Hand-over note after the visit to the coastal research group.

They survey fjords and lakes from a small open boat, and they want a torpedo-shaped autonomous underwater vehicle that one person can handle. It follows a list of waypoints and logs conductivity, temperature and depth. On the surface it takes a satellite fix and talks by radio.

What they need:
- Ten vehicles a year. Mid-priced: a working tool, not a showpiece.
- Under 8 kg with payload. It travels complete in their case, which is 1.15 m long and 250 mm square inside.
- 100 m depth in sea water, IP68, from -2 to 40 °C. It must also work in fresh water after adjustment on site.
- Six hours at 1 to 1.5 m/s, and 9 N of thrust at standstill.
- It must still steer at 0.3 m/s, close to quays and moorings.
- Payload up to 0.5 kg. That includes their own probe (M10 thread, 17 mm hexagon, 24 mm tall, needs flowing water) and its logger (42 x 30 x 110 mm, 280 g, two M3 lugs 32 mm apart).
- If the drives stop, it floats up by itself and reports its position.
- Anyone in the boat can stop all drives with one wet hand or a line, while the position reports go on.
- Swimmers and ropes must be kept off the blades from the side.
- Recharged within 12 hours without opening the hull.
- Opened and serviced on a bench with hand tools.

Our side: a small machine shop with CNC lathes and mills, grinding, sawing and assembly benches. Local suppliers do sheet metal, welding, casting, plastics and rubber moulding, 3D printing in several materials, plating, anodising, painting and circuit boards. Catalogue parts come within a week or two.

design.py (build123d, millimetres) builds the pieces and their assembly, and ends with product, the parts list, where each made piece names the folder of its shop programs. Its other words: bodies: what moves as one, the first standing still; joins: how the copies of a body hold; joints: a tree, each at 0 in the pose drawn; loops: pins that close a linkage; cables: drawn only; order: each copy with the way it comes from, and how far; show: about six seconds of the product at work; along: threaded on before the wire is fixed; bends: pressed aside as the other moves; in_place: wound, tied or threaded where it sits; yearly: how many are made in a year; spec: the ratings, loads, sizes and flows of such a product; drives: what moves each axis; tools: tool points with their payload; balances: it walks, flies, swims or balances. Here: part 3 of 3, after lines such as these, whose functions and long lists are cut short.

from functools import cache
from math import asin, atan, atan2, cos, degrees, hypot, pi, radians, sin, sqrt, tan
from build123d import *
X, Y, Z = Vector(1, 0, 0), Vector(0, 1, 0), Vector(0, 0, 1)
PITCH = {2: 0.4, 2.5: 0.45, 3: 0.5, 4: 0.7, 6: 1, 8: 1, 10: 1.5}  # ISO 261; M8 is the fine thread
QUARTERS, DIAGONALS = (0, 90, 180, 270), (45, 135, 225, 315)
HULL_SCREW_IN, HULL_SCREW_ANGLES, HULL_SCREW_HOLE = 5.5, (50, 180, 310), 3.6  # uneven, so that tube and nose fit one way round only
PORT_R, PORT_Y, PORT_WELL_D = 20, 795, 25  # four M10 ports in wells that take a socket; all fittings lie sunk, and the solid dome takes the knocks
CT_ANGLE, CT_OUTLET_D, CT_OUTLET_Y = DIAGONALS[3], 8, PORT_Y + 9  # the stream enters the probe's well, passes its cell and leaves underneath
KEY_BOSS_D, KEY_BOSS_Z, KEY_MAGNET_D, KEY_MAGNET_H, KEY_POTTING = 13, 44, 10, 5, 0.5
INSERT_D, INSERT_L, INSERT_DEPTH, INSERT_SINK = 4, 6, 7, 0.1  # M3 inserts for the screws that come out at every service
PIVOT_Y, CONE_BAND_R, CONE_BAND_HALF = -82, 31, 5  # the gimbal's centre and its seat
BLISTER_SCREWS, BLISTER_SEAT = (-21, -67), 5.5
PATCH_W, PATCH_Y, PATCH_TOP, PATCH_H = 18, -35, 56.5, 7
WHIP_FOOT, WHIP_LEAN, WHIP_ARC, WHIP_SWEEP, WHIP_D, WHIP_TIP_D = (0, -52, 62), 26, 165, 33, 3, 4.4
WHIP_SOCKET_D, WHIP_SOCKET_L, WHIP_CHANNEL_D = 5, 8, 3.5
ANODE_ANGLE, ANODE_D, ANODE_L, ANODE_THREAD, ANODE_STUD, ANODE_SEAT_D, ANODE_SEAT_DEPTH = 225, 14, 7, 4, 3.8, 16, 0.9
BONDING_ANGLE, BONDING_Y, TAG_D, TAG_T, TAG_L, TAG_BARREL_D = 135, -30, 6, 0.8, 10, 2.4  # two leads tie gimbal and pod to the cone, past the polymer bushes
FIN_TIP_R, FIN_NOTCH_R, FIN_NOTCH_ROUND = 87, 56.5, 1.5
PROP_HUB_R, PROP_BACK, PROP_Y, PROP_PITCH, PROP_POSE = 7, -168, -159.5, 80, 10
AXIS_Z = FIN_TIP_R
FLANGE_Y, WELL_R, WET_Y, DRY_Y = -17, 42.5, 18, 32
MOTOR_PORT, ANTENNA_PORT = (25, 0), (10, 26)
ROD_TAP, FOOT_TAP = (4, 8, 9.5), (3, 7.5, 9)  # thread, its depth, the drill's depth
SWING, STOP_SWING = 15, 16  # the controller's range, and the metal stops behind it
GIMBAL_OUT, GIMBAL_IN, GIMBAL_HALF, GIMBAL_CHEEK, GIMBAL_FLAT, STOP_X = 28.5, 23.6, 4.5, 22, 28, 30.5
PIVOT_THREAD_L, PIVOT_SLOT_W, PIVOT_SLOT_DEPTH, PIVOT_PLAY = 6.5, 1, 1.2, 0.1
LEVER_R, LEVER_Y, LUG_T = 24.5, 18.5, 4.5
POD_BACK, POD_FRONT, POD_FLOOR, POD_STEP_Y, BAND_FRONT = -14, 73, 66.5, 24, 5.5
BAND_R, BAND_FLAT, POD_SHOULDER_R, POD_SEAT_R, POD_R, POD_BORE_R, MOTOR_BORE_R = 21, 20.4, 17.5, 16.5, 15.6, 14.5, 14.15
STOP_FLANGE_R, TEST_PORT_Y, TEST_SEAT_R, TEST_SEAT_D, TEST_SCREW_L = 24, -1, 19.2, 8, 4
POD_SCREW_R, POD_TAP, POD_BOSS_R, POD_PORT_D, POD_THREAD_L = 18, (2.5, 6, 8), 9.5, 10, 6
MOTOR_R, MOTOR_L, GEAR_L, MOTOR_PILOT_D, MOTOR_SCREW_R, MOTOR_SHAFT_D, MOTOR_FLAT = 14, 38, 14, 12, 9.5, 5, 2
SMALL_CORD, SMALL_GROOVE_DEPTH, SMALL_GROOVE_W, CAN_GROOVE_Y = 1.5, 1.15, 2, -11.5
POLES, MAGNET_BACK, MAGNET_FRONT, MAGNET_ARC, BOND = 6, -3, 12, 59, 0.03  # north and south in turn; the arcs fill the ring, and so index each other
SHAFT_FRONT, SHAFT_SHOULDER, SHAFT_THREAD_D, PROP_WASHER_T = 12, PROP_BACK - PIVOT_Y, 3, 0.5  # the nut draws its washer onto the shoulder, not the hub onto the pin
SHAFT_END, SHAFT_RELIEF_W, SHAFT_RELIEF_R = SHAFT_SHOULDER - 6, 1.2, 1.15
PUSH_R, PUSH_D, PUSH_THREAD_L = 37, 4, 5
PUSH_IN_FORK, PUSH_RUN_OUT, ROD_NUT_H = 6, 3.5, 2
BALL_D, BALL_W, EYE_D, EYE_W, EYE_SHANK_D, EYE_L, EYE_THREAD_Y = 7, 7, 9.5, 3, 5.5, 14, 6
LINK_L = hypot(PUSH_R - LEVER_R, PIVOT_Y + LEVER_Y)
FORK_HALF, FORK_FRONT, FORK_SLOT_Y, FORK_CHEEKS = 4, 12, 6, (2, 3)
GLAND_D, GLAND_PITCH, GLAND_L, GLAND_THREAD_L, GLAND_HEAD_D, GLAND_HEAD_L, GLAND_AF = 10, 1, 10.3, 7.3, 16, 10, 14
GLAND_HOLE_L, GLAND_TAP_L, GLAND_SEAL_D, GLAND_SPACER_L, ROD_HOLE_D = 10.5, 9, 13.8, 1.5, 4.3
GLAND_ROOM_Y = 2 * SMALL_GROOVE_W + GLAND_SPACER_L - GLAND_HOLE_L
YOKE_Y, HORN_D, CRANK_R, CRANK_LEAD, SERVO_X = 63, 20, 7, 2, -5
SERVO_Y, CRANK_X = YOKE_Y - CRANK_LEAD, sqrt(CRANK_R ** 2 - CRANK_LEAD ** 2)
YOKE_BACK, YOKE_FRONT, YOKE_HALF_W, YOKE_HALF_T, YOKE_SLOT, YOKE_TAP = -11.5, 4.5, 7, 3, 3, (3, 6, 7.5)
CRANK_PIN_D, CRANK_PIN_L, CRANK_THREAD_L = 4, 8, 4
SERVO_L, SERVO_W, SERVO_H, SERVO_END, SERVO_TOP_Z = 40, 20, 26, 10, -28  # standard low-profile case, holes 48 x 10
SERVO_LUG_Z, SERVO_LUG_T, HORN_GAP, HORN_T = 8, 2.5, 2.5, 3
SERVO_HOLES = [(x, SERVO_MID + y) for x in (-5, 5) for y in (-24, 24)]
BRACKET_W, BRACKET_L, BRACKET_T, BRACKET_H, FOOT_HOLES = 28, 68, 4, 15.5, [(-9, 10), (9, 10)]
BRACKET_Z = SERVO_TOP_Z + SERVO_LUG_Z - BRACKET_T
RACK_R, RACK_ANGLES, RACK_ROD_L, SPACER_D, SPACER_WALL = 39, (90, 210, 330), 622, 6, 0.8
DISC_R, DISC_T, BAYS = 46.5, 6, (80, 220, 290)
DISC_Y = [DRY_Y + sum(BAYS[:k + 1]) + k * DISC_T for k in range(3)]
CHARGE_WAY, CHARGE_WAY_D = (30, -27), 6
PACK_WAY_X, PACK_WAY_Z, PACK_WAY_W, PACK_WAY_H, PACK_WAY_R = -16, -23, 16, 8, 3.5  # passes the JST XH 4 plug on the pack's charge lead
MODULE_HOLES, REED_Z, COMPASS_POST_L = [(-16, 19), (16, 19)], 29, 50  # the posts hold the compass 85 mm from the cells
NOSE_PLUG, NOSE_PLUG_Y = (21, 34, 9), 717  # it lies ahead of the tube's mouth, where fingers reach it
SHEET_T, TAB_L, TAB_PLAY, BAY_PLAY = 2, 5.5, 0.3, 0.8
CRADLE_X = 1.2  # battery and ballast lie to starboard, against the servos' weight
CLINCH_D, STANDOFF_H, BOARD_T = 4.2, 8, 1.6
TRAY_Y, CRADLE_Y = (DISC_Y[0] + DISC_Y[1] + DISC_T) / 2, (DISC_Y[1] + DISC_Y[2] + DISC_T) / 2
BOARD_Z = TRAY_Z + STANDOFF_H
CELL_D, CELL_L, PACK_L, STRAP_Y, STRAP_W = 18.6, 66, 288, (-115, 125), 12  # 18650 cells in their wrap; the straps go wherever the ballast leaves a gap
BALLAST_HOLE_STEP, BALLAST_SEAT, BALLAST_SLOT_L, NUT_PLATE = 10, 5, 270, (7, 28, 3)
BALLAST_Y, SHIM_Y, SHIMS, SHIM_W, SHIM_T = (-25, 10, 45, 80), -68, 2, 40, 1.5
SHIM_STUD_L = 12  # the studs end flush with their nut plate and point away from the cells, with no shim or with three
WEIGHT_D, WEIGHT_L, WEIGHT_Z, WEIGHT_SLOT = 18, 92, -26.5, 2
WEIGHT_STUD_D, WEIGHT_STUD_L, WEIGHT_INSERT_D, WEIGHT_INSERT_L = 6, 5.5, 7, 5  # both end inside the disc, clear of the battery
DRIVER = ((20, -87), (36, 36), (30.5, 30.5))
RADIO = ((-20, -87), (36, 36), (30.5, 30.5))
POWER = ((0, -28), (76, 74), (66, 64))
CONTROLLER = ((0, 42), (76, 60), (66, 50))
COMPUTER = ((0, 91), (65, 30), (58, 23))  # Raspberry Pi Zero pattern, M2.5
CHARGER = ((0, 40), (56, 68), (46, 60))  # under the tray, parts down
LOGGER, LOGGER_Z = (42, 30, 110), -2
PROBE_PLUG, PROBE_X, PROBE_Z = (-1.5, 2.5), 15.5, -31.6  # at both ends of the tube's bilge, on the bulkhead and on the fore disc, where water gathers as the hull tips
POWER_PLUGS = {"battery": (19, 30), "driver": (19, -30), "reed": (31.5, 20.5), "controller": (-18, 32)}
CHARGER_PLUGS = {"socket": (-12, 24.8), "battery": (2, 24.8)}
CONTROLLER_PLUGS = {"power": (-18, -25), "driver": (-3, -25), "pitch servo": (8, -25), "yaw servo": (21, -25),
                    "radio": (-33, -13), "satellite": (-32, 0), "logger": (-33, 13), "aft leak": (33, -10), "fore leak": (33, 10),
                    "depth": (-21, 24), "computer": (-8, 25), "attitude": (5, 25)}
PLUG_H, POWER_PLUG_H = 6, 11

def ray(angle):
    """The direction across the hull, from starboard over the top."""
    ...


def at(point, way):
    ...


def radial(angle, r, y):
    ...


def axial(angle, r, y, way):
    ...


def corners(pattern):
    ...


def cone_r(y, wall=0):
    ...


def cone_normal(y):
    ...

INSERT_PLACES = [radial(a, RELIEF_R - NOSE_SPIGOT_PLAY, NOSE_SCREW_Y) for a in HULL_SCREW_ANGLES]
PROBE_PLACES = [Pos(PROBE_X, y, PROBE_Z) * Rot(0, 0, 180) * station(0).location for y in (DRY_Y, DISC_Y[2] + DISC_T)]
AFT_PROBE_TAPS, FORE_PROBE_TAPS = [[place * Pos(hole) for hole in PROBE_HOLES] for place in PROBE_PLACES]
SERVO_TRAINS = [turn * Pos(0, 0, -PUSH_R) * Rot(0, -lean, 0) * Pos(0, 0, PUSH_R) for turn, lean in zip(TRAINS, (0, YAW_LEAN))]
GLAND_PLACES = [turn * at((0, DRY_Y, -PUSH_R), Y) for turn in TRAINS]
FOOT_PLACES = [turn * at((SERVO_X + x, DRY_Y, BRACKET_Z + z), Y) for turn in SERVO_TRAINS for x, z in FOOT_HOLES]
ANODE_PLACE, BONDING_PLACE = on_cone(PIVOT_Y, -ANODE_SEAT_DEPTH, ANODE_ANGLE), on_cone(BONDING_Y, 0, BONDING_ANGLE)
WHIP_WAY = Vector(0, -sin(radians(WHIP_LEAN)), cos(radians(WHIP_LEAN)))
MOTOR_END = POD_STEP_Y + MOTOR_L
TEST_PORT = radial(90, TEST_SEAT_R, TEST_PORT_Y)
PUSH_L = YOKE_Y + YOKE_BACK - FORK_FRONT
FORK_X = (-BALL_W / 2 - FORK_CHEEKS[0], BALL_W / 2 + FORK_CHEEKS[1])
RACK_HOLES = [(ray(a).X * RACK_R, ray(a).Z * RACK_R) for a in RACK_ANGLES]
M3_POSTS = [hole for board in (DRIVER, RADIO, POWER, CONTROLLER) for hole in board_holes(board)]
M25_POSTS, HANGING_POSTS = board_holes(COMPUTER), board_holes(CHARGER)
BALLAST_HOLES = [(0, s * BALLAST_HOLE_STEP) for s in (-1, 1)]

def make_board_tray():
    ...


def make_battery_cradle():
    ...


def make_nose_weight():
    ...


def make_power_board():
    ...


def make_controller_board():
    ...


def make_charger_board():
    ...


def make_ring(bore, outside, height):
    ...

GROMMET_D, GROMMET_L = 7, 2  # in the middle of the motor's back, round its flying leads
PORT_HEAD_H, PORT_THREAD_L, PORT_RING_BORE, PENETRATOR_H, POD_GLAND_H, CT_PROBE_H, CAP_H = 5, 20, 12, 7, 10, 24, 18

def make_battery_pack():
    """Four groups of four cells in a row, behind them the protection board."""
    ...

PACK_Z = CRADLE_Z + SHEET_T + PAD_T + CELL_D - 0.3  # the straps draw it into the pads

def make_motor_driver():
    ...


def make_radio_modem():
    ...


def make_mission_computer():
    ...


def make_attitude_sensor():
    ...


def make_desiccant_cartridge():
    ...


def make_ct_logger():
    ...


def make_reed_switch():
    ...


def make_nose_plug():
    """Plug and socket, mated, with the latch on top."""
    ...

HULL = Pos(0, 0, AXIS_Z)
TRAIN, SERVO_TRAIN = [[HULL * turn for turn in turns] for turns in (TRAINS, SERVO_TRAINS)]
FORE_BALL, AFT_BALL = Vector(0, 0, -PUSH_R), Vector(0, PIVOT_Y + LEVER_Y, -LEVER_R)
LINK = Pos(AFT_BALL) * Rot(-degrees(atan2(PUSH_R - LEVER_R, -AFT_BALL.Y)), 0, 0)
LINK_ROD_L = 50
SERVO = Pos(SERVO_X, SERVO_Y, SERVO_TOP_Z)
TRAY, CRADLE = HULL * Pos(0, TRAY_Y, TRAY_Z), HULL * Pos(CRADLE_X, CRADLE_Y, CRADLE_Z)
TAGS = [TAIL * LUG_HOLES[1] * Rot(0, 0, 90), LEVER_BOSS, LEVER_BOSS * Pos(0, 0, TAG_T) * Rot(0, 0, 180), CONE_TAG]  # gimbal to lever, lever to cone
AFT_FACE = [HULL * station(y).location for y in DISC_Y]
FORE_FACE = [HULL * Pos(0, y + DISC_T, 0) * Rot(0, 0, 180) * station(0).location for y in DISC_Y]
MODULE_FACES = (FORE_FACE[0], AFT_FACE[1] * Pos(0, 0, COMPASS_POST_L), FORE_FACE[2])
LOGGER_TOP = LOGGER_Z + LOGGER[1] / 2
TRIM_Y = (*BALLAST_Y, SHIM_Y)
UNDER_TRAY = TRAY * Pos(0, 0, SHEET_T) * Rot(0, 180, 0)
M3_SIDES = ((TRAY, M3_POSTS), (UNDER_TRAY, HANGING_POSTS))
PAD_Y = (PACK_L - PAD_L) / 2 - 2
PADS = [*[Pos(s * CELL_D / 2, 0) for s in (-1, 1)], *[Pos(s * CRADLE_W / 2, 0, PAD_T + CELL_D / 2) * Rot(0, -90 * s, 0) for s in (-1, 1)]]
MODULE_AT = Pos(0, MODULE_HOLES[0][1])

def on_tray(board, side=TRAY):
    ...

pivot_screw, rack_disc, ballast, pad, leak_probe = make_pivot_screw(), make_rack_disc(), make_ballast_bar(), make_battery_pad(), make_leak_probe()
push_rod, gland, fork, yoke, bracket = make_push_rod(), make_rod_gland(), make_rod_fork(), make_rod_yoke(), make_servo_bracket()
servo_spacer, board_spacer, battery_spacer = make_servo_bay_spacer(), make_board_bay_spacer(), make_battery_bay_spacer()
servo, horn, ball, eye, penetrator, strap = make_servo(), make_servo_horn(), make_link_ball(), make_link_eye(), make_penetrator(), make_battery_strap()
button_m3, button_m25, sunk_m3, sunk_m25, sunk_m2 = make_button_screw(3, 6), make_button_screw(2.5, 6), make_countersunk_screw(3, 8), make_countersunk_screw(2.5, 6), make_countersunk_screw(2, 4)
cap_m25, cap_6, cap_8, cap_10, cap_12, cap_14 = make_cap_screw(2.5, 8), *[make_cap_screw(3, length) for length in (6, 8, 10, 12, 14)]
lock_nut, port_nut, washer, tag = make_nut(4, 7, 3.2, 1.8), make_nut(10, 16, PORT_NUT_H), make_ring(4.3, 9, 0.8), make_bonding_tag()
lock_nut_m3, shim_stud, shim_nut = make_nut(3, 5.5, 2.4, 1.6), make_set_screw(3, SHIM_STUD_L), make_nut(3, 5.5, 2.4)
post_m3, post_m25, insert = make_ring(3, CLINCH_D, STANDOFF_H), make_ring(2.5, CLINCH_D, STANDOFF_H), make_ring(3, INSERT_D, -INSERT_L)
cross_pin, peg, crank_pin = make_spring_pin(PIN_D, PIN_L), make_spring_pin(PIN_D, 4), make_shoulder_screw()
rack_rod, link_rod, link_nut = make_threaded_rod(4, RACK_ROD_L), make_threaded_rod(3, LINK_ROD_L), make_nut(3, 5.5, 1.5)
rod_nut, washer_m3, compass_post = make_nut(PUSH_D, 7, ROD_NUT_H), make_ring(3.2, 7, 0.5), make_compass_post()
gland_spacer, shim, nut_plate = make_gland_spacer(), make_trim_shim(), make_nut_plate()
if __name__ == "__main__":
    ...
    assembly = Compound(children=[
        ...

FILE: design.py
        *[place * at((0, DRY_Y + GLAND_ROOM_Y - SMALL_GROOVE_W, -PUSH_R), -Y) * gland_spacer for place in TRAIN],  # Gland spacer
        *[place * Pos(0, FORK_FRONT, -PUSH_R) * push_rod for place in TRAIN],  # Push rod
        *[place * Pos(FORE_BALL) * fork for place in TRAIN],  # Rod fork
        *[place * at((0, FORK_FRONT, -PUSH_R), Y) * rod_nut for place in TRAIN],  # Rod nut
        *[place * Pos(0, YOKE_Y, -PUSH_R) * yoke for place in SERVO_TRAIN],  # Rod yoke
        *[place * Pos(point) * ball for place in TRAIN for point in (FORE_BALL, AFT_BALL)],  # Link ball
        *[place * LINK * end * eye for place in TRAIN for end in (Pos(0, LINK_L, 0) * Rot(180, 0, 0), Pos())],  # Link eye
        *[place * LINK * at((0, (LINK_L + LINK_ROD_L) / 2, 0), Y) * link_rod for place in TRAIN],  # Link rod
        *[place * LINK * at((0, y, 0), way) * link_nut for place in TRAIN for y, way in ((LINK_L - EYE_L, -Y), (EYE_L, Y))],  # Link nut
        *[place * at(FORE_BALL + X * FORK_X[0], -X) * cap_12 for place in TRAIN],  # Fork screw
        TRAIN[0] * at(AFT_BALL - X * BALL_W / 2, -X) * cap_14,  # Pitch ball screw-1
        TRAIN[1] * at(AFT_BALL - X * BALL_W / 2, -X) * cap_12,  # Yaw ball screw-1
        *[place * Pos(SERVO_X, DRY_Y, BRACKET_Z) * bracket for place in SERVO_TRAIN],  # Servo bracket
        *[HULL * place * Pos(0, 0, BRACKET_T) * cap_10 for place in FOOT_PLACES],  # Bracket screw
        *[place * SERVO * servo for place in SERVO_TRAIN],  # Servo
        *[place * SERVO * horn for place in SERVO_TRAIN],  # Servo horn
        *[place * SERVO * at((CRANK_X, CRANK_LEAD, -HORN_GAP - HORN_T), -Z) * crank_pin for place in SERVO_TRAIN],  # Crank pin
        *[place * SERVO * Pos(x, y, SERVO_LUG_Z + SERVO_LUG_T) * button_m3 for place in SERVO_TRAIN for x, y in SERVO_HOLES],  # Servo screw
        *[HULL * axial(a, RACK_R, DRY_Y - 7 + RACK_ROD_L, Y) * rack_rod for a in RACK_ANGLES],  # Rack rod
        *[HULL * axial(a, RACK_R, DRY_Y, Y) * servo_spacer for a in RACK_ANGLES],  # Servo bay spacer
        *[HULL * axial(a, RACK_R, DISC_Y[0] + DISC_T, Y) * board_spacer for a in RACK_ANGLES],  # Board bay spacer
        *[HULL * axial(a, RACK_R, DISC_Y[1] + DISC_T, Y) * battery_spacer for a in RACK_ANGLES],  # Battery bay spacer
        *[place * Pos(0, 0, -DISC_T) * rack_disc for place in AFT_FACE],  # Rack disc
        *[FORE_FACE[2] * Pos(hole) * washer for hole in RACK_HOLES],  # Rack washer
        *[FORE_FACE[2] * Pos(*hole, 0.8) * lock_nut for hole in RACK_HOLES],  # Rack nut
        TRAY * make_board_tray(),  # Board tray-1
        *[side * Pos(hole) * post_m3 for side, holes in M3_SIDES for hole in holes],  # Board standoff
        *[TRAY * Pos(hole) * post_m25 for hole in M25_POSTS],  # Computer standoff
        on_tray(DRIVER) * make_motor_driver(),  # Motor driver-1
        on_tray(RADIO) * make_radio_modem(),  # Radio modem-1
        on_tray(POWER) * make_power_board(),  # Power board-1
        on_tray(CONTROLLER) * make_controller_board(),  # Controller board-1
        on_tray(COMPUTER) * make_mission_computer(),  # Mission computer-1
        on_tray(CHARGER, UNDER_TRAY) * make_charger_board(),  # Charger board-1
        *[side * Pos(*hole, STANDOFF_H + BOARD_T) * button_m3 for side, holes in M3_SIDES for hole in holes],  # Board screw
        *[TRAY * Pos(*hole, STANDOFF_H + BOARD_T) * button_m25 for hole in M25_POSTS],  # Computer screw
        MODULE_FACES[0] * MODULE_AT * make_desiccant_cartridge(),  # Desiccant cartridge-1
        *[AFT_FACE[1] * Pos(hole) * compass_post for hole in MODULE_HOLES],  # Compass post
        MODULE_FACES[1] * MODULE_AT * make_attitude_sensor(),  # Attitude sensor-1
        MODULE_FACES[2] * MODULE_AT * make_ct_logger(),  # CT logger-1
        *[face * Pos(*hole, 2) * cap_8 for face in MODULE_FACES for hole in MODULE_HOLES],  # Module screw
        *[HULL * place * leak_probe for place in PROBE_PLACES],  # Leak probe
        *[HULL * place * Pos(0, 0, BOARD_T) * washer_m3 for place in (*AFT_PROBE_TAPS, *FORE_PROBE_TAPS)],  # Probe washer
        *[HULL * place * Pos(0, 0, BOARD_T + 0.5) * cap_6 for place in (*AFT_PROBE_TAPS, *FORE_PROBE_TAPS)],  # Probe screw
        FORE_FACE[2] * Pos(0, REED_Z, -DISC_T) * make_reed_switch(),  # Reed switch-1
        HULL * Pos(0, NOSE_PLUG_Y, LOGGER_TOP) * make_nose_plug(),  # Nose plug-1
        FORE_FACE[2] * Pos(0, WEIGHT_Z) * make_ring(WEIGHT_STUD_D, WEIGHT_INSERT_D, -WEIGHT_INSERT_L),  # Weight insert-1
        HULL * Pos(0, DISC_Y[2] + DISC_T, WEIGHT_Z) * make_nose_weight(),  # Nose weight-1
        CRADLE * make_battery_cradle(),  # Battery cradle-1
        *[CRADLE * Pos(0, y, SHEET_T) * nut_plate for y in TRIM_Y],  # Nut plate
        *[CRADLE * Pos(0, y) * Rot(0, 180, 0) * ballast for y in BALLAST_Y],  # Ballast bar
        *[CRADLE * Pos(0, SHIM_Y, -SHIM_T * (k + 1)) * shim for k in range(SHIMS)],  # Trim shim
        *[CRADLE * Pos(0, y) * at((*hole, -BALLAST_SEAT), -Z) * cap_10 for y in BALLAST_Y for hole in BALLAST_HOLES],  # Ballast screw
        *[CRADLE * Pos(0, SHIM_Y) * at((*hole, SHEET_T + NUT_PLATE[2] - SHIM_STUD_L), -Z) * shim_stud for hole in BALLAST_HOLES],  # Shim stud
        *[CRADLE * Pos(0, SHIM_Y) * at((*hole, -SHIMS * SHIM_T), -Z) * shim_nut for hole in BALLAST_HOLES],  # Shim nut
        *[CRADLE * Pos(0, PAD_Y, SHEET_T) * place * pad for place in PADS],  # Battery pad
        HULL * Pos(CRADLE_X, CRADLE_Y, PACK_Z) * make_battery_pack(),  # Battery pack-1
        *[CRADLE * Pos(0, y) * strap for y in STRAP_Y],  # Battery strap
    ])


# ---------------------------------------------------------------- The product
def copies(name, count, first=1):
    return [f"{name}-{k}" for k in range(first, first + count)]


def made(name, material, finish, **more):
    return {name: {"folder": name.lower().replace(" ", "_"), "material": material, "finish": finish, **more}}


def unit(name, finish, material, grams, *threads):
    return {"bought": name, "finish": finish, "material": material, "grams": grams, **({"threads": list(threads)} if threads else {})}


def standard(name, material="stainless steel 316", finish="stainless steel"):
    return {"bought": name, "material": material, "finish": finish}


def thread(d, place, length, male=False, pitch=None):
    """Runs from the place's origin against its z."""
    return {"male": male, "d": d, "pitch": pitch or PITCH[d], "from": list(place.position), "to": list((place * Pos(0, 0, -length)).position)}


def put(names, way=None, travel=30):
    names = [names] if isinstance(names, str) else list(names)
    return {"put": names, "from": list(way), "travel": travel} if way else {"put": names}


def put_round(name, angles, travel=15, first=1):
    return [put(f"{name}-{k}", ray(a), travel) for k, a in enumerate(angles, first)]


def group(name, *steps):
    return {"group": name, "steps": list(steps)}


def world(point):
    return list(Vector(point) + Z * AXIS_Z)


def rounded(body, r, *points):
    """Body, place and way at each end of the straights between these corners, which are rounded to r."""
    points = [Vector(p) for p in points]
    ways = [(b - a).normalized() for a, b in zip(points, points[1:])]
    through = [(body, points[0], ways[0])]
    for corner, before, after in zip(points[1:], ways, ways[1:]):
        run = r * max(tan(radians(before.get_angle(after)) / 2), 0.25)
        through += [(body, corner - before * run, before), (body, corner + after * run, after)]
    return [*through, (body, points[-1], ways[-1])]


def cable(d, colour, *through):
    return {"d": d, "finish": f"{colour} rubber", "through": [[body, world(point), list(way)] for body, point, way in through]}


def lead(d, colour, *points):
    """A cable in the hull along these corners, each rounded to four diameters."""
    return cable(d, colour, *rounded("hull", 4 * d, *points))


def core(d, colour, u, v, *middle):
    """One core of a bundle that starts along Y; u, v: its place beside the bundle's middle."""
    across, before, through = X, Y, []
    for body, point, way in middle:
        across, before = across - (before + way) * (across.dot(way) / (1 + before.dot(way))), way
        through.append((body, point + across * u + across.cross(way) * v, way))
    return cable(d, colour, *through)


def tag_end(body, k, way):
    """Where a bonding lead leaves its tag (way 1) or enters it (way -1)."""
    barrel = Plane(HULL.inverse() * TAGS[k] * Pos(TAG_L, 0, TAG_BARREL_D / 2 + 0.3))
    return body, barrel.origin, barrel.x_dir * way


def pair(colour, *points, apart=X):
    """A signal core and its return, side by side."""
    return [lead(1, core, *[Vector(p) + apart * side for p in points]) for core, side in ((colour, -0.7), ("black", 0.7))]


def coil(centre, r, start, turns, y0, y1):
    """The corners of a service loop, eight to a turn, round a line along the hull."""
    count = round(8 * turns)
    return [Vector(centre[0], y0 + (y1 - y0) * k / count, centre[1]) + ray(start + 45 * k) * r for k in range(count + 1)]

def plug(board, place, z, height=PLUG_H):
    """The last two corners of a cable that comes down onto a board's socket from the level z."""
    x, y, _ = Vector(board[0]) + Vector(place) + Y * TRAY_Y
    return (x, y, z), (x, y, BOARD_Z + BOARD_T + height)


def controller(name, z):
    return plug(CONTROLLER, CONTROLLER_PLUGS[name], z)


def power(name, z, pole=0):
    x, y = POWER_PLUGS[name]
    return plug(POWER, (x + 2.5 * pole, y), z, POWER_PLUG_H if pole else PLUG_H)


def charger(name):
    """Its sockets lie on their sides, and open forward."""
    return [(HULL.inverse() * on_tray(CHARGER, UNDER_TRAY) * Pos(CHARGER_PLUGS[name]) * Pos(0, y, BOARD_T + 3)).position for y in (20, 4)]


ALU, STEEL, ACETAL, NBR = "aluminium 6061-T6", "stainless steel 316", "acetal (POM)", "rubber NBR"
SILVER, HARD, YELLOW, WHITE, BLACK = "anodised aluminium", "dark grey anodised aluminium", "#e6e614", "white plastic", "black plastic"
GEARMOTOR = "brushless DC gear motor 28 mm, 14.4 V 50 W, with Hall encoder, flying leads and one 4:1 planet stage"
SERVO_NAME = "digital servo 40 x 20 low profile, 6 V, 1.5 N m, metal gears, position encoder, with disc horn"
ROD_END = "rod end M3, polymer eye with stainless ball"
PORT_THREAD = thread(10, Pos(), PORT_THREAD_L, True)
TAIL_RATED, TAIL_PEAK, TAIL_SPEED = 0.8, 2.5, 60  # the peak holds over the whole range, after the seals' friction; lying on its fins asks 2.1
SIDES = [("pitch", 1, -Z, X), ("yaw", 2, -X, -Z)]  # name, number, outward, across
SERVO_FRAMES = [Plane(place * SERVO) for place in SERVO_TRAIN]
CENTRE = world((0, PIVOT_Y, 0))
LOCKED = [*zip(copies("Pivot screw", 4), ("Gimbal ring-1", "Gimbal ring-1", "Tail cone-1", "Tail cone-1")),
          ("Pitch ball screw-1", "Pitch lever-1"), ("Yaw ball screw-1", "Gimbal ring-1"), ("Rotor set screw-1", "Outer rotor-1"),
          *[(stud, f"Nut plate-{len(TRIM_Y)}") for stud in copies("Shim stud", 2)],
          *[(f"{screw}-{n}", f"{seat}-{n}") for screw, seat in (("Crank pin", "Servo horn"), ("Fork screw", "Rod fork"), ("Push rod", "Rod yoke")) for n in (1, 2)]]

PACK_END, PACK_TOP, PACK_FOOT = CRADLE_Y - PACK_L / 2, PACK_Z + CELL_D - 3, PACK_Z - CELL_D + 3
NOSE_STUB, PATCH_FOOT = PORT_Y - PORT_THREAD_L, PATCH_TOP - PATCH_H
WHIP_END = Vector(WHIP_FOOT) - WHIP_WAY * WHIP_SOCKET_L
SERVO_LEADS = [(turn * SERVO * Pos(0, SERVO_L - SERVO_END, SERVO_H - 4)).position for turn in SERVO_TRAINS]
PLUG_AFT, PLUG_FORE, PLUG_Z = NOSE_PLUG_Y - NOSE_PLUG[1] / 2, NOSE_PLUG_Y + NOSE_PLUG[1] / 2, LOGGER_TOP + NOSE_PLUG[2] / 2
NOSE_STUBS = [ray(a) * PORT_R + Y * NOSE_STUB for a in DIAGONALS]
AFT_PROBE_PLUG, FORE_PROBE_PLUG = [(place * Pos(*PROBE_PLUG, BOARD_T + 4)).position for place in PROBE_PLACES]
OUTER_MAGNETS, INNER_MAGNETS = [[f"{ring} {pole} magnet-{k}" for k in range(1, POLES // 2 + 1) for pole in poles]
                                for ring, poles in (("Outer", ("north", "south")), ("Inner", ("south", "north")))]

# The motor's bundle lies loose: it turns back beside the pod to where that swings least, and forward again along the well's wall
MOTOR_RUN = [*rounded("tail", 8, Y * (PIVOT_Y + MOTOR_END + GROMMET_L), Y * 11, ray(315) * 17 + Y * 11, ray(315) * 20 - Y * 24),
             *rounded("hull", 8, (31, -44, -5), (37, -44, 3), (37, 0, 3), (MOTOR_PORT[0], 8, MOTOR_PORT[1]), (MOTOR_PORT[0], 50, MOTOR_PORT[1]), (27, 100, 1), (27, 124, 1))]
MOTOR_CORES = [(1.5, "red"), (1.5, "yellow"), (1.5, "blue"), (2, "black")]  # three phases of 0.5 mm2, and the Hall cable
ANTENNA_BIGHT = [(26, -46, 27), (35, -30, 16), (35, 9, 16), (26, 9, 28), (25, -24, 30), (10, -24, 36), (10, -4, 34), *[(ANTENNA_PORT[0], y, ANTENNA_PORT[1]) for y in (8, 70)]]
RADIO_BIGHT, SATELLITE_BIGHT = [[Vector(p) + ray(50) * side for p in ANTENNA_BIGHT] for side in (-0.9, 0.9)]

# Supply rails
#   battery   12 to 16.8 V, 10 A fuse on the power board. The key's magnet closes the reed switch, which turns the main MOSFET on; a latch
#             then keeps it on, key or no key, until the controller lets go: when the probe has been dry for a minute, or the battery is flat
#   charge    20 V from the nose's socket to the charger board, through a fuse and blocking diodes: the socket's pins are dead. The charger
#             gives 1.5 A and 16.8 V at the pack, switches off at a tenth of that current, and waits while the pack's thermistor is outside 0 to 50 C
#   drive     the battery through a second MOSFET, 7 A peak: motor driver, and the 6 V converter. Its gate is pulled through the reed switch,
#             so pulling the key is the stop: it cuts all three drives, whatever the controller does. It is also off unless the controller holds
#             its enable high. On a leak or too much depth it drives to the surface at full thrust; a lost key, a low battery, a timeout or a
#             reset cuts the drives, and it floats up and reports its position
#   6 V       3 A, through the controller board to both servos (1.4 A each at stall)
#   5 V       2 A: computer, radio, logger, attitude sensor and the controller's 3.3 V regulator (depth sensor, satellite receiver)
#   plugs     on the controller each supply has a series of its own: JST XH for 6 V, PH for 5 V, GH for 3.3 V (depth 4 pins, satellite 5)
# Drives and sensors
#   propeller motor: its own flying leads, three phases and a Hall cable, run unbroken through the pod's gland, a slack loop and the starboard
#             penetrator to the motor driver
#   servos, motor driver: a pulse each from the controller; depth, attitude, logger: its I2C bus; computer, radio, satellite: a UART each
#   antenna: the whip serves the radio and the satellite receiver by a coaxial lead each; the satellite element is its tip, 70 mm above the water
#   leak probes: an analogue input each; the tail has no brakes
# The leads of the tail are long enough for it to stand 80 mm off the bulkhead. The three leads of the nose meet in the nose plug, with loops
# that let the nose come 150 mm off. The leads of all M10 fittings end in crimp contacts, which pass hole and nut and then click into their
# housings. The battery's leads are twisted where they pass the compass. A lead of 1.5 between boards is a flat cable of that thickness.
CABLES = [
    *[lead(2, colour, (8, PACK_END + 12 + 2 * k, PACK_TOP), (8, PACK_END + 12 + 2 * k, 19), (31 + 2 * k, PACK_END + 12 + 2 * k, 12), (31 + 2 * k, 334, 12),
           *coil((35, 19), 1.1, 180 * (1 - k), 1.75, 320, 250), *power("battery", 19, pole)) for k, (colour, pole) in enumerate((("red", -1), ("black", 1)))],
    *[lead(2, colour, *power("driver", 16, pole)[::-1], *plug(DRIVER, (3 + 2.5 * pole, 12), 16, 7)) for colour, pole in (("red", -1), ("black", 1))],
    *[core(d, colour, *place, *MOTOR_RUN) for (d, colour), place in zip(MOTOR_CORES, corners((1.9, 1.9)))],
    cable(1, "green", tag_end("gimbal", 0, 1), ("gimbal", (24.5, -49, 6), Z), ("tail", (21, -55, 19), Vector(-1, -1, 1).normalized()), tag_end("tail", 1, -1)),
    cable(1, "green", tag_end("tail", 2, 1), ("hull", (-31, -54, 14), Y), tag_end("hull", 3, -1)),
    lead(1.5, "grey", *power("controller", 10)[::-1], *controller("power", 10)),
    lead(1.5, "white", *plug(DRIVER, (-8, 13), 14)[::-1], (0, 185, 12), (-10, 220, 12), (-10, 238, 12), *controller("driver", 12)),
    lead(1.5, "orange", SERVO_LEADS[0], SERVO_LEADS[0] + Y * 7, (-2, 108, 2), (-2, 122, 6), (-2, 160, 6), (-2, 180, 17), (8, 205, 17), *controller("pitch servo", 17)),
    lead(1.5, "orange", SERVO_LEADS[1], SERVO_LEADS[1] + Y * 7, (1, 108, 5), (1, 122, 5), (1, 160, 6), (6, 180, 20), (12, 205, 24), *controller("yaw servo", 24)),
    *pair("blue", AFT_PROBE_PLUG, AFT_PROBE_PLUG + Y * 30, (24, 90, -12), (35, 106, 9), (35, 200, 9), (36, 230, 10), *controller("aft leak", 10)),
    *pair("blue", FORE_PROBE_PLUG, FORE_PROBE_PLUG + Y * 11, (27, 657, -19), (34, 657, 3), (35, 630, 3), (35, 330, 3), (33, 310, 10), *controller("fore leak", 10), apart=(X + Y - Z) * 0.7),
    *[lead(1, colour, (side, DISC_Y[2], REED_Z), (side, 240 + side, REED_Z), *plug(POWER, Vector(POWER_PLUGS["reed"]) + Y * side, REED_Z)) for colour, side in (("grey", -1), ("black", 1))],
    lead(2, "red", NOSE_STUBS[1], NOSE_STUBS[1] - Y * 11, *coil((0, 0), 28, 180, 1.5, 763, 755), (15, 754, 23), (7, PLUG_FORE + 8, PLUG_Z), (7, PLUG_FORE, PLUG_Z)),
    lead(2, "red", (7, PLUG_AFT, PLUG_Z), (7, 690, PLUG_Z), (27, 668, 21), (29.2, 650, 9), (29.2, 470, 6), (29.2, 410, CHARGE_WAY[1]), (CHARGE_WAY[0], 328, CHARGE_WAY[1]),
         *charger("socket")),
    lead(2, "white", (PACK_WAY_X + 5, PACK_END + 10, PACK_FOOT), *[(PACK_WAY_X + 2, y, PACK_WAY_Z - 2.5) for y in (PACK_END + 5, 328)], *charger("battery")),
    lead(2, "black", NOSE_STUBS[3], NOSE_STUBS[3] - Y * 11, *coil((0, 0), 20, 0, 2.125, 763, 755), (-2, PLUG_FORE + 14, PLUG_Z), (-2, PLUG_FORE, PLUG_Z)),
    lead(2, "black", (-2, PLUG_AFT, PLUG_Z), (-2, 688, PLUG_Z), (-2, 676, LOGGER_TOP)),
    lead(2, "green", NOSE_STUBS[2], NOSE_STUBS[2] - Y * 11, *coil((0, 0), 24, 270, 1.375, 763, 754), (-7, PLUG_FORE + 20, PLUG_Z + 6), (-7, PLUG_FORE + 8, PLUG_Z), (-7, PLUG_FORE, PLUG_Z)),
    lead(2, "green", (-7, PLUG_AFT, PLUG_Z), (-7, 690, PLUG_Z), (-27, 668, 20), (-29, 650, 11), (-29, 335, 11), (-23, 315, 12), *controller("depth", 12)),
    lead(2, "yellow", (-LOGGER[0] / 2, 670, 4), (-33, 670, 4), (-33, 335, 4), (-33, 310, 13), *controller("logger", 13)),
    lead(1.5, "grey", (5, DISC_Y[1] - COMPASS_POST_L, 16), *controller("attitude", 16)),
    lead(1.5, "grey", *plug(COMPUTER, (-8, -11.5), 12, 8)[::-1], *controller("computer", 12)),
    lead(1.5, "purple", *plug(RADIO, (0, 14), 14)[::-1], (-33, 185, 14), *controller("radio", 14)),
    lead(1.5, "black", WHIP_END + X * 0.8, WHIP_END + X * 0.8 - WHIP_WAY * 20, *RADIO_BIGHT, (-1.5, 100, REED_Z), (-1.5, 127, REED_Z), *plug(RADIO, (0, -14), REED_Z, 4)),
    cable(1.5, "black", *rounded("hull", 5, WHIP_END - X * 0.8, WHIP_END - X * 0.8 - WHIP_WAY * 14, (-0.8, -34, PATCH_FOOT - 7.3), (-0.8, -34, PATCH_FOOT))),
    lead(1.5, "grey", (3.5, -40, PATCH_FOOT), (3.5, -40, 38), *SATELLITE_BIGHT, (1.5, 100, REED_Z), (1.5, 160, REED_Z), (-33, 215, 22), *controller("satellite", 22)),
]

product = {
    "name": "Torpedo-shaped autonomous underwater vehicle (AUV) with a thrust-vectoring ducted propeller",
    "yearly": 10,
    "pieces": {
        **made("Hull tube", ALU, YELLOW + " paint"),
        **made("Nose cap", ACETAL, YELLOW + " plastic"),
        **made("Tail bulkhead", ALU, HARD, threads=[*[thread(GLAND_D, place, GLAND_TAP_L, pitch=GLAND_PITCH) for place in GLAND_PLACES],
                                                    *[thread(4, axial(a, RACK_R, DRY_Y, Y), ROD_TAP[1]) for a in RACK_ANGLES]]),
        **made("Tail cone", ALU, SILVER, threads=[*[thread(6, radial(a, cone_r(PIVOT_Y), PIVOT_Y), 4) for a in (90, 270)], thread(ANODE_THREAD, ANODE_PLACE, ANODE_STUD)]),
        **made("Neck boot", "rubber CR", "black rubber"),
        **made("Switch key", "PA12", WHITE),
        **made("Antenna blister", "resin", "clear"),
        **made("Duct ring", "PA12", WHITE),
        **made("Propeller", "PA12", WHITE),
        **made("Gimbal ring", ALU, HARD, threads=[thread(6, radial(a, GIMBAL_OUT, 0), GIMBAL_OUT - GIMBAL_CHEEK) for a in (0, 180)]),
        **made("Pivot screw", STEEL, "stainless steel", threads=[thread(6, Pos(0, 0, PIVOT_THREAD_L), PIVOT_THREAD_L, True)]),
        **made("Pitch lever", ALU, HARD),
        **made("Pod housing", ALU, HARD, threads=[thread(POD_PORT_D, at((0, POD_FRONT, 0), Y), POD_FRONT - POD_FLOOR), thread(3, TEST_PORT, TEST_SEAT_R - POD_BORE_R)]),
        **made("Motor mount", ALU, SILVER),
        **made("Separating can", STEEL, "stainless steel"),
        **made("Outer rotor", "free-cutting steel 11SMnPb30", "zinc steel"),
        **made("Inner rotor", STEEL, "stainless steel"),
        **made("Rotor sleeve", STEEL, "stainless steel"),
        **made("Propeller shaft", STEEL, "stainless steel", threads=[thread(SHAFT_THREAD_D, at((0, SHAFT_END, 0), -Y), SHAFT_SHOULDER - SHAFT_END, True)]),
        **made("Stern tube", ALU, "black anodised aluminium"),
        **made("Push rod", STEEL, "stainless steel", threads=[thread(4, at((0, -PUSH_IN_FORK, 0), -Y), PUSH_IN_FORK + PUSH_RUN_OUT, True),
                                                              thread(3, at((0, PUSH_L + PUSH_THREAD_L, 0), Y), PUSH_THREAD_L, True)]),
        **made("Rod gland", ACETAL, WHITE, threads=[thread(GLAND_D, at((0, 0, 0), Y), GLAND_THREAD_L, True, GLAND_PITCH)]),
        **made("Gland spacer", ACETAL, WHITE),
        **made("Rod fork", ALU, HARD, threads=[thread(4, at((0, FORK_FRONT, 0), Y), FORK_FRONT - FORK_SLOT_Y)]),
        **made("Rod yoke", "brass C360", "brass", threads=[thread(3, at((0, YOKE_BACK, 0), -Y), YOKE_TAP[1])]),
        **made("Servo bracket", ALU, SILVER),
        **made("Rack disc", ACETAL, WHITE),
        **made("Servo bay spacer", ALU, "aluminium"),
        **made("Board bay spacer", ALU, "aluminium"),
        **made("Battery bay spacer", ALU, "aluminium"),
        **made("Board tray", "aluminium 5052-H32", "aluminium"),
        **made("Battery cradle", "aluminium 5052-H32", "aluminium"),
        **made("Battery pad", "rubber EPDM", "black rubber"),
        **made("Ballast bar", "brass C360", "brass"),
        **made("Trim shim", "brass C260", "brass"),
        **made("Nut plate", "brass C360", "brass"),
        **made("Nose weight", "brass C360", "brass", threads=[thread(WEIGHT_STUD_D, at((0, -WEIGHT_STUD_L, 0), -Y), WEIGHT_STUD_L, True)]),
        **made("Power board", "FR4", "green plastic"),
        **made("Controller board", "FR4", "green plastic"),
        **made("Charger board", "FR4", "green plastic"),
        **made("Leak probe", "FR4", "green plastic"),
        "Gearmotor": unit(GEARMOTOR, "blackened steel", "steel", 95, *[thread(2.5, axial(a, MOTOR_SCREW_R, POD_STEP_Y, -Y), 5) for a in DIAGONALS]),
        "Gearmotor shaft": unit(GEARMOTOR, "steel", "steel", 5),
        "Servo": unit(SERVO_NAME, BLACK, "PA6-GF30", 48),
        "Servo horn": unit(SERVO_NAME, "#c0281e anodised aluminium", ALU, 4, thread(3, Pos(CRANK_X, CRANK_LEAD, -HORN_GAP), HORN_T)),
        "Link eye": unit(ROD_END, BLACK, "PA6-GF30", 0.4, thread(3, at((0, EYE_L, 0), Y), EYE_L - EYE_THREAD_Y)),
        "Link ball": unit(ROD_END, "stainless steel", STEEL, 1.1),
        **{f"{ring} {pole} magnet": unit(f"NdFeB arc magnet N45, {size} x 15, {MAGNET_ARC} degrees, magnetised radially, {pole} pole {face}, epoxy coated", "nickel", "NdFeB", grams)
           for ring, size, face, grams in (("Outer", "22.6 x 18.2", "inside", 2.6), ("Inner", "13 x 9", "outside", 1.3)) for pole in ("north", "south")},
        "Key magnet": {"bought": f"MAGNET {KEY_MAGNET_D}x{KEY_MAGNET_H}"},
        "Pivot bush": unit("flanged polymer plain bearing 4 x 5.5 x 4", "#d8cf9a plastic", ACETAL, 0.1),
        "Shaft bush": unit("flanged polymer plain bearing 5 x 7 x 8, water-lubricated", "#d8cf9a plastic", ACETAL, 0.3),
        "Anode": unit(f"zinc button anode {ANODE_D} x {ANODE_L} with M{ANODE_THREAD} stud", "zinc", "zinc", 7, thread(ANODE_THREAD, Pos(), ANODE_STUD, True)),
        "Bonding tag": unit("crimp ring terminal M3, A4, with sealing sleeve", "stainless steel", STEEL, 0.3),
        "Pod penetrator": unit("compression cable gland M10, short, with four-hole seal, 20 bar", "#c0281e anodised aluminium", ALU, 6, thread(POD_PORT_D, Pos(), POD_THREAD_L, True)),
        "Pod test screw": unit(f"button head sealing screw M3 x {TEST_SCREW_L}, A4, with an O-ring under its head", "stainless steel", STEEL, 0.45, thread(3, Pos(), TEST_SCREW_L, True)),
        "Penetrator": unit("potted cable penetrator M10", "#c0281e anodised aluminium", ALU, 8, PORT_THREAD),
        "Depth sensor": unit("pressure and depth sensor M10, 30 bar, I2C, 3.3 V", HARD, ALU, 14, PORT_THREAD),
        "CT probe": unit("conductivity and temperature probe M10", BLACK, "PPSU", 12, PORT_THREAD),
        # It lets the gas of a faulty cell out before the nose sees more than 350 N
        "Relief valve": unit("pressure relief valve M10, opens at 0.5 bar, with vacuum test port under its hexagon socket plug", HARD, ALU, 13, PORT_THREAD),
        "Charging socket": unit("watertight charging socket M10, 24 V 4 A, with hexagon socket blanking cap", BLACK, "PPSU", 14, PORT_THREAD),
        "Whip antenna": unit("flexible dual-band whip antenna, 868 MHz and GNSS L1, sheathed, with diplexer in its ferrule", BLACK, "polyurethane", 4),
        "Satellite receiver": unit("potted GNSS receiver 18 x 18 with antenna input, 3.3 V", "#2e8b57 plastic", "ceramic", 8),
        "Battery pack": unit("lithium-ion battery pack 4S4P 18650, 14.4 V 12 Ah 173 Wh, with balancing protection board, and thermistor in its charge lead", "#1f5fbf plastic", "lithium-ion cells", 800),
        "Battery strap": unit("hook-and-loop strap 12 mm", "black fabric", "fabric", 3),
        "Motor driver": unit("brushless motor driver board with Hall inputs, 8 to 24 V 10 A, reversible", "green plastic", "FR4", 14),
        "Radio modem": unit("radio modem board 868 MHz, 5 V 0.5 W", "green plastic", "FR4", 9),
        "Mission computer": unit("single-board computer 65 x 30, 5 V 2 W", "green plastic", "FR4", 12),
        "Attitude sensor": unit("attitude sensor (IMU with compass), 5 V 0.2 W", "#d8641e plastic", "ABS", 15),
        "CT logger": unit("conductivity and temperature logger, potted in an aluminium case, 5 V 0.5 W", SILVER, ALU, 280),
        "Desiccant cartridge": unit("silica gel desiccant cartridge", "#e0a030 plastic", "PP", 12),
        "Reed switch": unit("reed switch in an M8 barrel, 50 V 0.5 A", BLACK, "PA6-GF30", 6, thread(8, Pos(0, 0, DISC_T), DISC_T, True)),
        "Nose plug": unit("keyed and latching plug and socket, 10 poles, 3 mm pitch, 5 A, crimp contacts, on a self-adhesive holder", BLACK, "PA6-GF30", 8),
        "Compass post": unit(f"hexagon standoff M3 x {COMPASS_POST_L}, male and female", "aluminium", ALU, 3.5, thread(3, Pos(), DISC_T, True), thread(3, Pos(0, 0, COMPASS_POST_L), 8)),
        "Hull O-ring": standard("ORING 90x2.5", NBR, "black rubber"),
        "Can O-ring": standard("ORING 26x1.5", NBR, "black rubber"),
        "Port O-ring": standard("ORING 12x1.5", NBR, "black rubber"),
        "Gland O-ring": standard("ORING 10x1.5", NBR, "black rubber"),
        "Rod O-ring": standard("ORING 4x1.5", NBR, "black rubber"),
        **{name: standard("ISO7380 M3x6") for name in ("Cone screw", "Board screw", "Servo screw", "Bonding screw")},
        **{name: standard("ISO10642 M3x8") for name in ("Nose screw", "Tube screw", "Bonding post")},
        "Probe screw": standard("ISO4762 M3x6"),
        "Module screw": standard("ISO4762 M3x8"),
        **{name: standard("ISO4762 M3x12") for name in ("Fork screw", "Yaw ball screw")},
        "Pitch ball screw": standard("ISO4762 M3x14"),
        **{name: standard("ISO4762 M3x10") for name in ("Bracket screw", "Ballast screw")},
        **{name: standard("ISO4762 M2.5x8") for name in ("Pod screw", "Blister screw")},
        "Computer screw": standard("ISO7380 M2.5x6"),
        "Motor screw": standard("ISO10642 M2.5x6"),
        "Duct screw": standard("ISO10642 M2x4"),
        "Rotor set screw": standard("ISO4026 M3x8"),
        "Cross pin": unit("spring pin ISO 8752 2 x 8, A4", "stainless steel", STEEL, 0.15),
        "Mount peg": unit("spring pin ISO 8752 2 x 4, A4", "stainless steel", STEEL, 0.07),
        "Crank pin": unit("socket shoulder screw 4 x 8, M3 x 4, A4", "stainless steel", STEEL, 1.8, thread(3, Pos(), CRANK_THREAD_L, True)),
        "Thrust washer": standard("ISO7089 M5"),
        "Rack washer": standard("ISO7089 M4"),
        **{name: standard("ISO7089 M3") for name in ("Probe washer", "Propeller washer")},
        **{name: standard("ISO10511 M3") for name in ("Propeller nut", "Bonding nut")},
        "Shim stud": standard(f"ISO4026 M3x{SHIM_STUD_L}"),
        "Shim nut": standard("ISO4032 M3"),
        "Rack nut": standard("ISO10511 M4"),
        "Link nut": standard("ISO4035 M3"),
        "Rod nut": standard("ISO4035 M4"),
        "Port nut": standard("ISO4035 M10"),
        "Rack rod": standard(f"ROD M4x{RACK_ROD_L}", ALU, "aluminium"),
        "Link rod": standard(f"ROD M3x{LINK_ROD_L}"),
        "Nose insert": standard(f"INSERT M3x{INSERT_L}"),
        "Weight insert": standard(f"INSERT M{WEIGHT_STUD_D}x{WEIGHT_INSERT_L}"),
        "Board standoff": standard("STANDOFF M3x8"),
        "Computer standoff": standard("STANDOFF M2.5x8"),
    },
    "bodies": {
        "hull": ["Hull tube-1"],
        "gimbal": ["Gimbal ring-1", *copies("Pivot bush", 2, 3), *copies("Pivot screw", 2), "Link ball-4", "Yaw ball screw-1", "Bonding tag-1", "Bonding screw-1"],
        "tail": ["Pod housing-1", "Pitch lever-1", *copies("Bonding tag", 2, 2), "Bonding screw-2", "Pod penetrator-1", "Port O-ring-7", "Pod test screw-1",
                 "Gearmotor-1", "Motor mount-1", *copies("Motor screw", 4), "Separating can-1", "Can O-ring-1",
                 *copies("Mount peg", 2), "Stern tube-1", *copies("Shaft bush", 2), *copies("Pod screw", 4), "Duct ring-1", *copies("Duct screw", 4),
                 *copies("Pivot bush", 2), "Link ball-2", "Pitch ball screw-1"],
        # Only the magnets tie the motor's shaft and the outer rotor to the wet rotor, and they slip at 0.4 N m; all stand as one body
        "propeller": ["Propeller shaft-1", "Propeller-1", "Propeller nut-1", "Propeller washer-1", "Thrust washer-1", *copies("Cross pin", 2), "Inner rotor-1", "Rotor sleeve-1",
                      *INNER_MAGNETS, "Gearmotor shaft-1", "Outer rotor-1", "Rotor set screw-1", *OUTER_MAGNETS],
        **{f"{side} rod": [f"Push rod-{n}", f"Rod nut-{n}", f"Rod fork-{n}", f"Rod yoke-{n}", f"Fork screw-{n}", f"Link ball-{2 * n - 1}"] for side, n, _, _ in SIDES},
        **{f"{side} link": [f"Link rod-{n}", *copies("Link eye", 2, 2 * n - 1), *copies("Link nut", 2, 2 * n - 1)] for side, n, _, _ in SIDES},
        **{f"{side} horn": [f"Servo horn-{n}", f"Crank pin-{n}"] for side, n, _, _ in SIDES},
    },
    "joins": [
        ["Key magnet-1", "Switch key-1", "glue"],
        *[[insert, "Nose cap-1", "press"] for insert in copies("Nose insert", len(INSERT_PLACES))],  # knurled and melted in
        ["Weight insert-1", "Rack disc-3", "press"],  # knurled
        ["Whip antenna-1", "Antenna blister-1", "glue"],
        ["Satellite receiver-1", "Antenna blister-1", "glue"],  # potted, with the leads
        ["Neck boot-1", "Tail cone-1", "snap"],
        ["Switch key-1", "Nose cap-1", "snap"],
        ["Nose plug-1", "CT logger-1", "glue"],
        ["Pitch lever-1", "Pod housing-1", "clamp"],
        *[[bush, "Pod housing-1", "press"] for bush in copies("Pivot bush", 2)],
        *[[bush, "Gimbal ring-1", "press"] for bush in copies("Pivot bush", 2, 3)],
        *[[bush, "Stern tube-1", "press"] for bush in copies("Shaft bush", 2)],
        *[[peg, "Separating can-1", "press"] for peg in copies("Mount peg", 2)],
        *[[pin, "Propeller shaft-1", "press"] for pin in copies("Cross pin", 2)],
        *[[magnet, "Outer rotor-1", "glue"] for magnet in OUTER_MAGNETS],
        *[[magnet, "Inner rotor-1", "glue"] for magnet in INNER_MAGNETS],
        ["Rotor sleeve-1", "Inner rotor-1", "glue"],  # epoxy fills the spool, and keeps the sea from the magnets
        *[[screw, seat, "glue"] for screw, seat in LOCKED],  # medium thread lock, which a key undoes
        *[[post, "Board tray-1", "press"] for post in (*copies("Board standoff", len(M3_POSTS + HANGING_POSTS)), *copies("Computer standoff", len(M25_POSTS)))],
        *[[pad, "Battery cradle-1", "glue"] for pad in copies("Battery pad", 4)],
        *[[strap, other, "tie"] for strap in copies("Battery strap", 2) for other in ("Battery pack-1", "Battery cradle-1")],  # hook and loop
    ],
    "joints": [
        # Each axis has a metal stop at 16 degrees both ways. The controller keeps both together within a cone of 15 degrees;
        # a knock on the diagonal ends at about 19, where the stern tube presses the boot against the cone's mouth
        {"name": "tail yaw", "type": "hinge", "on": "hull", "moves": "gimbal", "at": CENTRE, "axis": [0, 0, 1], "range": [-SWING, SWING]},
        {"name": "tail pitch", "type": "hinge", "on": "gimbal", "moves": "tail", "at": CENTRE, "axis": [1, 0, 0], "range": [-SWING, SWING]},
        {"name": "propeller", "type": "hinge", "on": "tail", "moves": "propeller", "at": CENTRE, "axis": [0, 1, 0]},
        *[joint for side, n, out, _ in SIDES for joint in (
            {"name": f"{side} rod", "type": "slide", "on": "hull", "moves": f"{side} rod", "at": world(out * PUSH_R + Y * DRY_Y), "axis": [0, 1, 0]},
            {"name": f"{side} link", "type": "ball", "on": f"{side} rod", "moves": f"{side} link", "at": world(out * PUSH_R), "axis": list((out * (LEVER_R - PUSH_R) + Y * AFT_BALL.Y).normalized())},
            {"name": f"{side} horn", "type": "hinge", "on": "hull", "moves": f"{side} horn", "at": list(SERVO_FRAMES[n - 1].origin), "axis": list(-SERVO_FRAMES[n - 1].z_dir)})],
    ],
    "loops": [loop for (side, n, out, across), moved in zip(SIDES, ("tail", "gimbal")) for loop in (
        {"type": "ball", "between": [f"{side} link", moved], "at": world(out * LEVER_R + Y * AFT_BALL.Y), "axis": list(across)},
        {"type": "slot", "between": [f"{side} rod", f"{side} horn"], "at": list(SERVO_FRAMES[n - 1].from_local_coords((CRANK_X, CRANK_LEAD, -PUSH_R - SERVO_TOP_Z))),
         "axis": list(-SERVO_FRAMES[n - 1].z_dir), "along": list(SERVO_FRAMES[n - 1].x_dir)})],
    "bends": [["Neck boot-1", "Stern tube-1"], ["Neck boot-1", "Propeller shaft-1"], ["Neck boot-1", "Duct ring-1"]],
    "drives": [
        {"joint": "tail yaw", "by": ["Servo-2", "Servo horn-2"], "rated": TAIL_RATED, "peak": TAIL_PEAK, "speed": TAIL_SPEED},
        {"joint": "tail pitch", "by": ["Servo-1", "Servo horn-1"], "rated": TAIL_RATED, "peak": TAIL_PEAK, "speed": TAIL_SPEED},
        {"joint": "propeller", "by": ["Gearmotor-1", "Gearmotor shaft-1"], "rated": 0.12, "peak": 0.3, "speed": 1500 * 6},
    ],
    # The payload rides in the nose: probe and logger are 0.3 kg, and the nose weight comes out for the other 0.2. It is put at the probe
    "tools": [{"on": "CT probe-1", "at": world(ray(CT_ANGLE) * PORT_R + Y * (PORT_Y + 12)), "payload_kg": 0.5}],
    "balances": True,
    "cables": CABLES,
    "order": [
        put("Tail bulkhead-1"),
        # The tail is built, set and swept on the bench, in its cone, where the pivots can be seen from the open front
        *[step for side, n, out, across in SIDES for step in (
            group(f"{side} push rod", put(f"Push rod-{n}"), put(f"Rod nut-{n}", -Y, 12)),
            group(f"{side} linkage", put(f"Link rod-{n}"),
                  put(f"Link nut-{2 * n - 1}", out * (PUSH_R - LEVER_R) - Y * AFT_BALL.Y, 15),
                  put(f"Link nut-{2 * n}", out * (LEVER_R - PUSH_R) + Y * AFT_BALL.Y, 15),
                  put([f"Link eye-{2 * n - 1}", f"Link ball-{2 * n - 1}"], out * (PUSH_R - LEVER_R) - Y * AFT_BALL.Y, 15),
                  put([f"Link eye-{2 * n}", f"Link ball-{2 * n}"], out * (LEVER_R - PUSH_R) + Y * AFT_BALL.Y, 15),
                  put(f"Rod fork-{n}", Y, 15), put(f"Fork screw-{n}", -across, 15), put(f"@{side} push rod", Y, 10)))],
        group("outer rotor", put("Outer rotor-1"), put(OUTER_MAGNETS[::2], -Y, 20), put(OUTER_MAGNETS[1::2], -Y, 20)),
        group("can", put("Separating can-1"), put("Can O-ring-1", Y, 30), *put_round("Mount peg", (0, 180))),
        group("motor cartridge", put("Motor mount-1"), put(["Gearmotor-1", "Gearmotor shaft-1"], Y, 15), put(copies("Motor screw", 4), -Y, 40),
              put("@outer rotor", -Y, 35), put("Rotor set screw-1", Z, 15), put("@can", -Y, 30)),
        group("propeller shaft", put("Inner rotor-1"), *[put(magnet, ray(-MAGNET_ARC / 2 - k * 360 / POLES), 15) for k, magnet in enumerate(INNER_MAGNETS)],
              put("Rotor sleeve-1", Y, 20), put("Propeller shaft-1", -Y, 30), put("Cross pin-1", ray(90 + PROP_POSE), 12)),
        group("stern", put("Stern tube-1"), put("Shaft bush-1", Y, 12), put("Shaft bush-2", -Y, 12), put("@propeller shaft", Y, 85),
              put("Thrust washer-1", -Y, 25), put("Cross pin-2", ray(90 + PROP_POSE), 12)),
        group("gimbal", put("Gimbal ring-1"), *put_round("Pivot bush", (90, 270), first=3)),
        group("pod penetrator", put("Pod penetrator-1"), put("Port O-ring-7", -Y, 12)),
        # The motor's leads go through the pod ahead of it, and the gland slides on over them
        group("pod", put("Pod housing-1"), *put_round("Pivot bush", (0, 180)), put("@motor cartridge", -Y, 85), put("@stern", -Y, 35), put(copies("Pod screw", 4), -Y, 15),
              put("@pod penetrator", Y, 12), put("Pod test screw-1", Z, 10), put("@gimbal", Y, 90), *put_round("Pivot screw", (0, 180)), put("Pitch lever-1", Y, 70),
              put("Bonding tag-1", Z, 25), put("Bonding screw-1", Z, 25), put("Bonding tag-2", Y, 10), put("Bonding tag-3", Y, 10), put("Bonding screw-2", Y, 10),
              put("@pitch linkage", -Z, 20), put("Pitch ball screw-1", -X, 20), put("@yaw linkage", -X, 20), put("Yaw ball screw-1", Z, 20)),
        group("blister", put("Antenna blister-1"), put("Satellite receiver-1", -Z, 25), put("Whip antenna-1", WHIP_WAY, 15)),
        group("tail", put("Tail cone-1"), put("@blister", Z, 30), *[put(f"Blister screw-{k}", cone_normal(y), 25) for k, y in enumerate(BLISTER_SCREWS, 1)],
              put("@pod", Y, 180), *put_round("Pivot screw", (90, 270), first=3),
              put("Bonding post-1", Plane(BONDING_PLACE).z_dir, 12), put("Bonding tag-4", -Plane(BONDING_PLACE).z_dir, 8), put("Bonding nut-1", -Plane(BONDING_PLACE).z_dir, 8),
              put("Anode-1", Plane(ANODE_PLACE).z_dir, 10), put("Neck boot-1", -Y, 70), put("Duct ring-1", -Y, 55), *put_round("Duct screw", DIAGONALS, 8),
              put("Propeller-1", -Y), put("Propeller washer-1", -Y, 10), put("Propeller nut-1", -Y, 10)),
        # While it stands off on its leads, its two penetrators are laid in their pockets and nutted from the dry side.
        # The funnels then lead the push rods through the bare bulkhead, and the glands go on over them
        *[step for n in (1, 2) for step in (
            group(f"penetrator {n}", put(f"Penetrator-{n}"), put(f"Port O-ring-{4 + n}", Y, 25)),
            put(f"@penetrator {n}", -Y, 70),
            put(f"Port nut-{4 + n}", Y, 15))],
        put("@tail", -Y, 80),
        *put_round("Cone screw", QUARTERS),
        *[step for n in (1, 2) for step in (
            group(f"gland {n}", put(f"Rod gland-{n}"), put(f"Rod O-ring-{2 * n - 1}", -Y, 10), put(f"Gland spacer-{n}", -Y, 10), put(f"Rod O-ring-{2 * n}", -Y, 10),
                  put(f"Gland O-ring-{n}", -Y, 15)),
            put(f"@gland {n}", Y, 40),
            put(f"Rod yoke-{n}", Y, 20))],
        put("Leak probe-1", Y, 10),
        put(copies("Probe washer", 2), Y, 10),
        put(copies("Probe screw", 2), Y, 15),
        put(copies("Servo bracket", 2), Y, 40),
        put(copies("Bracket screw", 4), Y, 80),
        *[step for n, frame in enumerate(SERVO_FRAMES, 1) for step in (
            put([f"Servo-{n}", f"Servo horn-{n}"], frame.z_dir, 40),
            put(copies("Servo screw", 4, 4 * n - 3), frame.z_dir, 30),
            put(f"Crank pin-{n}", -frame.z_dir, 15))],
        put(copies("Rack rod", 3), Y, 20),
        put(copies("Servo bay spacer", 3), Y, RACK_ROD_L),
        group("aft disc", put("Rack disc-1"), put("Desiccant cartridge-1", Y, 10), put(copies("Module screw", 2), Y, 40)),
        put("@aft disc", Y, RACK_ROD_L),
        put(copies("Board bay spacer", 3), Y, RACK_ROD_L),
        group("electronics", put("Board tray-1"), put([*copies("Board standoff", len(M3_POSTS)), *copies("Computer standoff", len(M25_POSTS))], -Z, 12),
              put(copies("Board standoff", len(HANGING_POSTS), len(M3_POSTS) + 1), Z, 12), put("Charger board-1", -Z, 10), put(copies("Board screw", len(HANGING_POSTS), len(M3_POSTS) + 1), -Z, 20),
              put(["Motor driver-1", "Radio modem-1", "Power board-1", "Controller board-1", "Mission computer-1"], Z, 10),
              put([*copies("Board screw", len(M3_POSTS)), *copies("Computer screw", len(M25_POSTS))], Z, 20)),
        put("@electronics", Y, RACK_ROD_L),
        group("middle disc", put("Rack disc-2"), put(copies("Compass post", 2), -Y, 10), put("Attitude sensor-1", -Y, 10), put(copies("Module screw", 2, 3), -Y, 20)),
        put("@middle disc", Y, 330),
        put(copies("Battery bay spacer", 3), Y, 310),
        group("battery", put("Battery cradle-1"), put(copies("Battery pad", 4), Z, 25), put(copies("Nut plate", len(TRIM_Y)), Z, 25), put(copies("Ballast bar", len(BALLAST_Y)), -Z, 10),
              put(copies("Ballast screw", 2 * len(BALLAST_Y)), -Z, 25), put(copies("Shim stud", 2), -Z, 15), *[put(shim, -Z, 10) for shim in copies("Trim shim", SHIMS)], put(copies("Shim nut", 2), -Z, 10),
              put("Battery pack-1", Z, 30), {"put": copies("Battery strap", 2), "in_place": "tied"}),
        put("@battery", Y, 320),
        group("fore disc", put("Rack disc-3"), put("Weight insert-1", Y, 10), put("Reed switch-1", Y, 10), put("CT logger-1", Y, 10), put(copies("Module screw", 2, 5), Y, 100),
              put("Nose plug-1", Y, 60), put("Leak probe-2", Y, 120), put(copies("Probe washer", 2, 3), Y, 120), put(copies("Probe screw", 2, 3), Y, 120), put("Nose weight-1", Y, 15)),
        put("@fore disc", Y, 25),
        put(copies("Rack washer", 3), Y, 15),
        put(copies("Rack nut", 3), Y, 15),
        put("Hull O-ring-1", Y, 750),
        put("Hull O-ring-2", Y, 750),
        put("Hull tube-1", Y, 760),
        *put_round("Tube screw", HULL_SCREW_ANGLES),

        *[group(f"port {k}", put(name), put(f"Port O-ring-{k}", -Y, 25)) for k, name in enumerate(("Relief valve-1", "Charging socket-1", "Depth sensor-1", "CT probe-1"), 1)],
        group("nose", put("Nose cap-1"), *put_round("Nose insert", HULL_SCREW_ANGLES), *[put(f"@port {k}", Y, 60) for k in range(1, 5)],
              put(copies("Port nut", 4), -Y, 150), put("Hull O-ring-3", -Y, 20), put("Hull O-ring-4", -Y, 20)),
        put("@nose", Y, 110),
        *put_round("Nose screw", HULL_SCREW_ANGLES),
        group("key", put("Switch key-1"), put("Key magnet-1", -Z, 10)),
        put("@key", Z, 15),
    ],
    "show": [
        {"move": {"propeller": 720}, "seconds": 1, "steady": True},
        {"move": {"propeller": 1440, "tail yaw": SWING}, "seconds": 1, "steady": True},
        {"move": {"propeller": 2520, "tail yaw": -SWING}, "seconds": 1.5, "steady": True},
        {"move": {"propeller": 3240, "tail yaw": 0, "tail pitch": -SWING}, "seconds": 1, "steady": True},
        {"move": {"propeller": 4320, "tail pitch": SWING}, "seconds": 1.5, "steady": True},
        {"move": {"propeller": 5040, "tail pitch": 0}, "seconds": 1, "steady": True},
    ],
    "spec": {"grams": 6500, "size": [2 * FIN_TIP_R, 1000, None], "volts": 14.4, "watts": 27, "run_hours": 6, "depth_m": 100, "ip": 68, "ambient": 35, "rpm": 1500,
             "use": "under water, sea water, outdoor", "celsius": [-2, 40],
             "loads": [{"on": "Propeller-1", "newtons": 9.2, "way": [0, 1, 0]}, {"joint": "propeller", "newton_metres": 0.3}]},
}
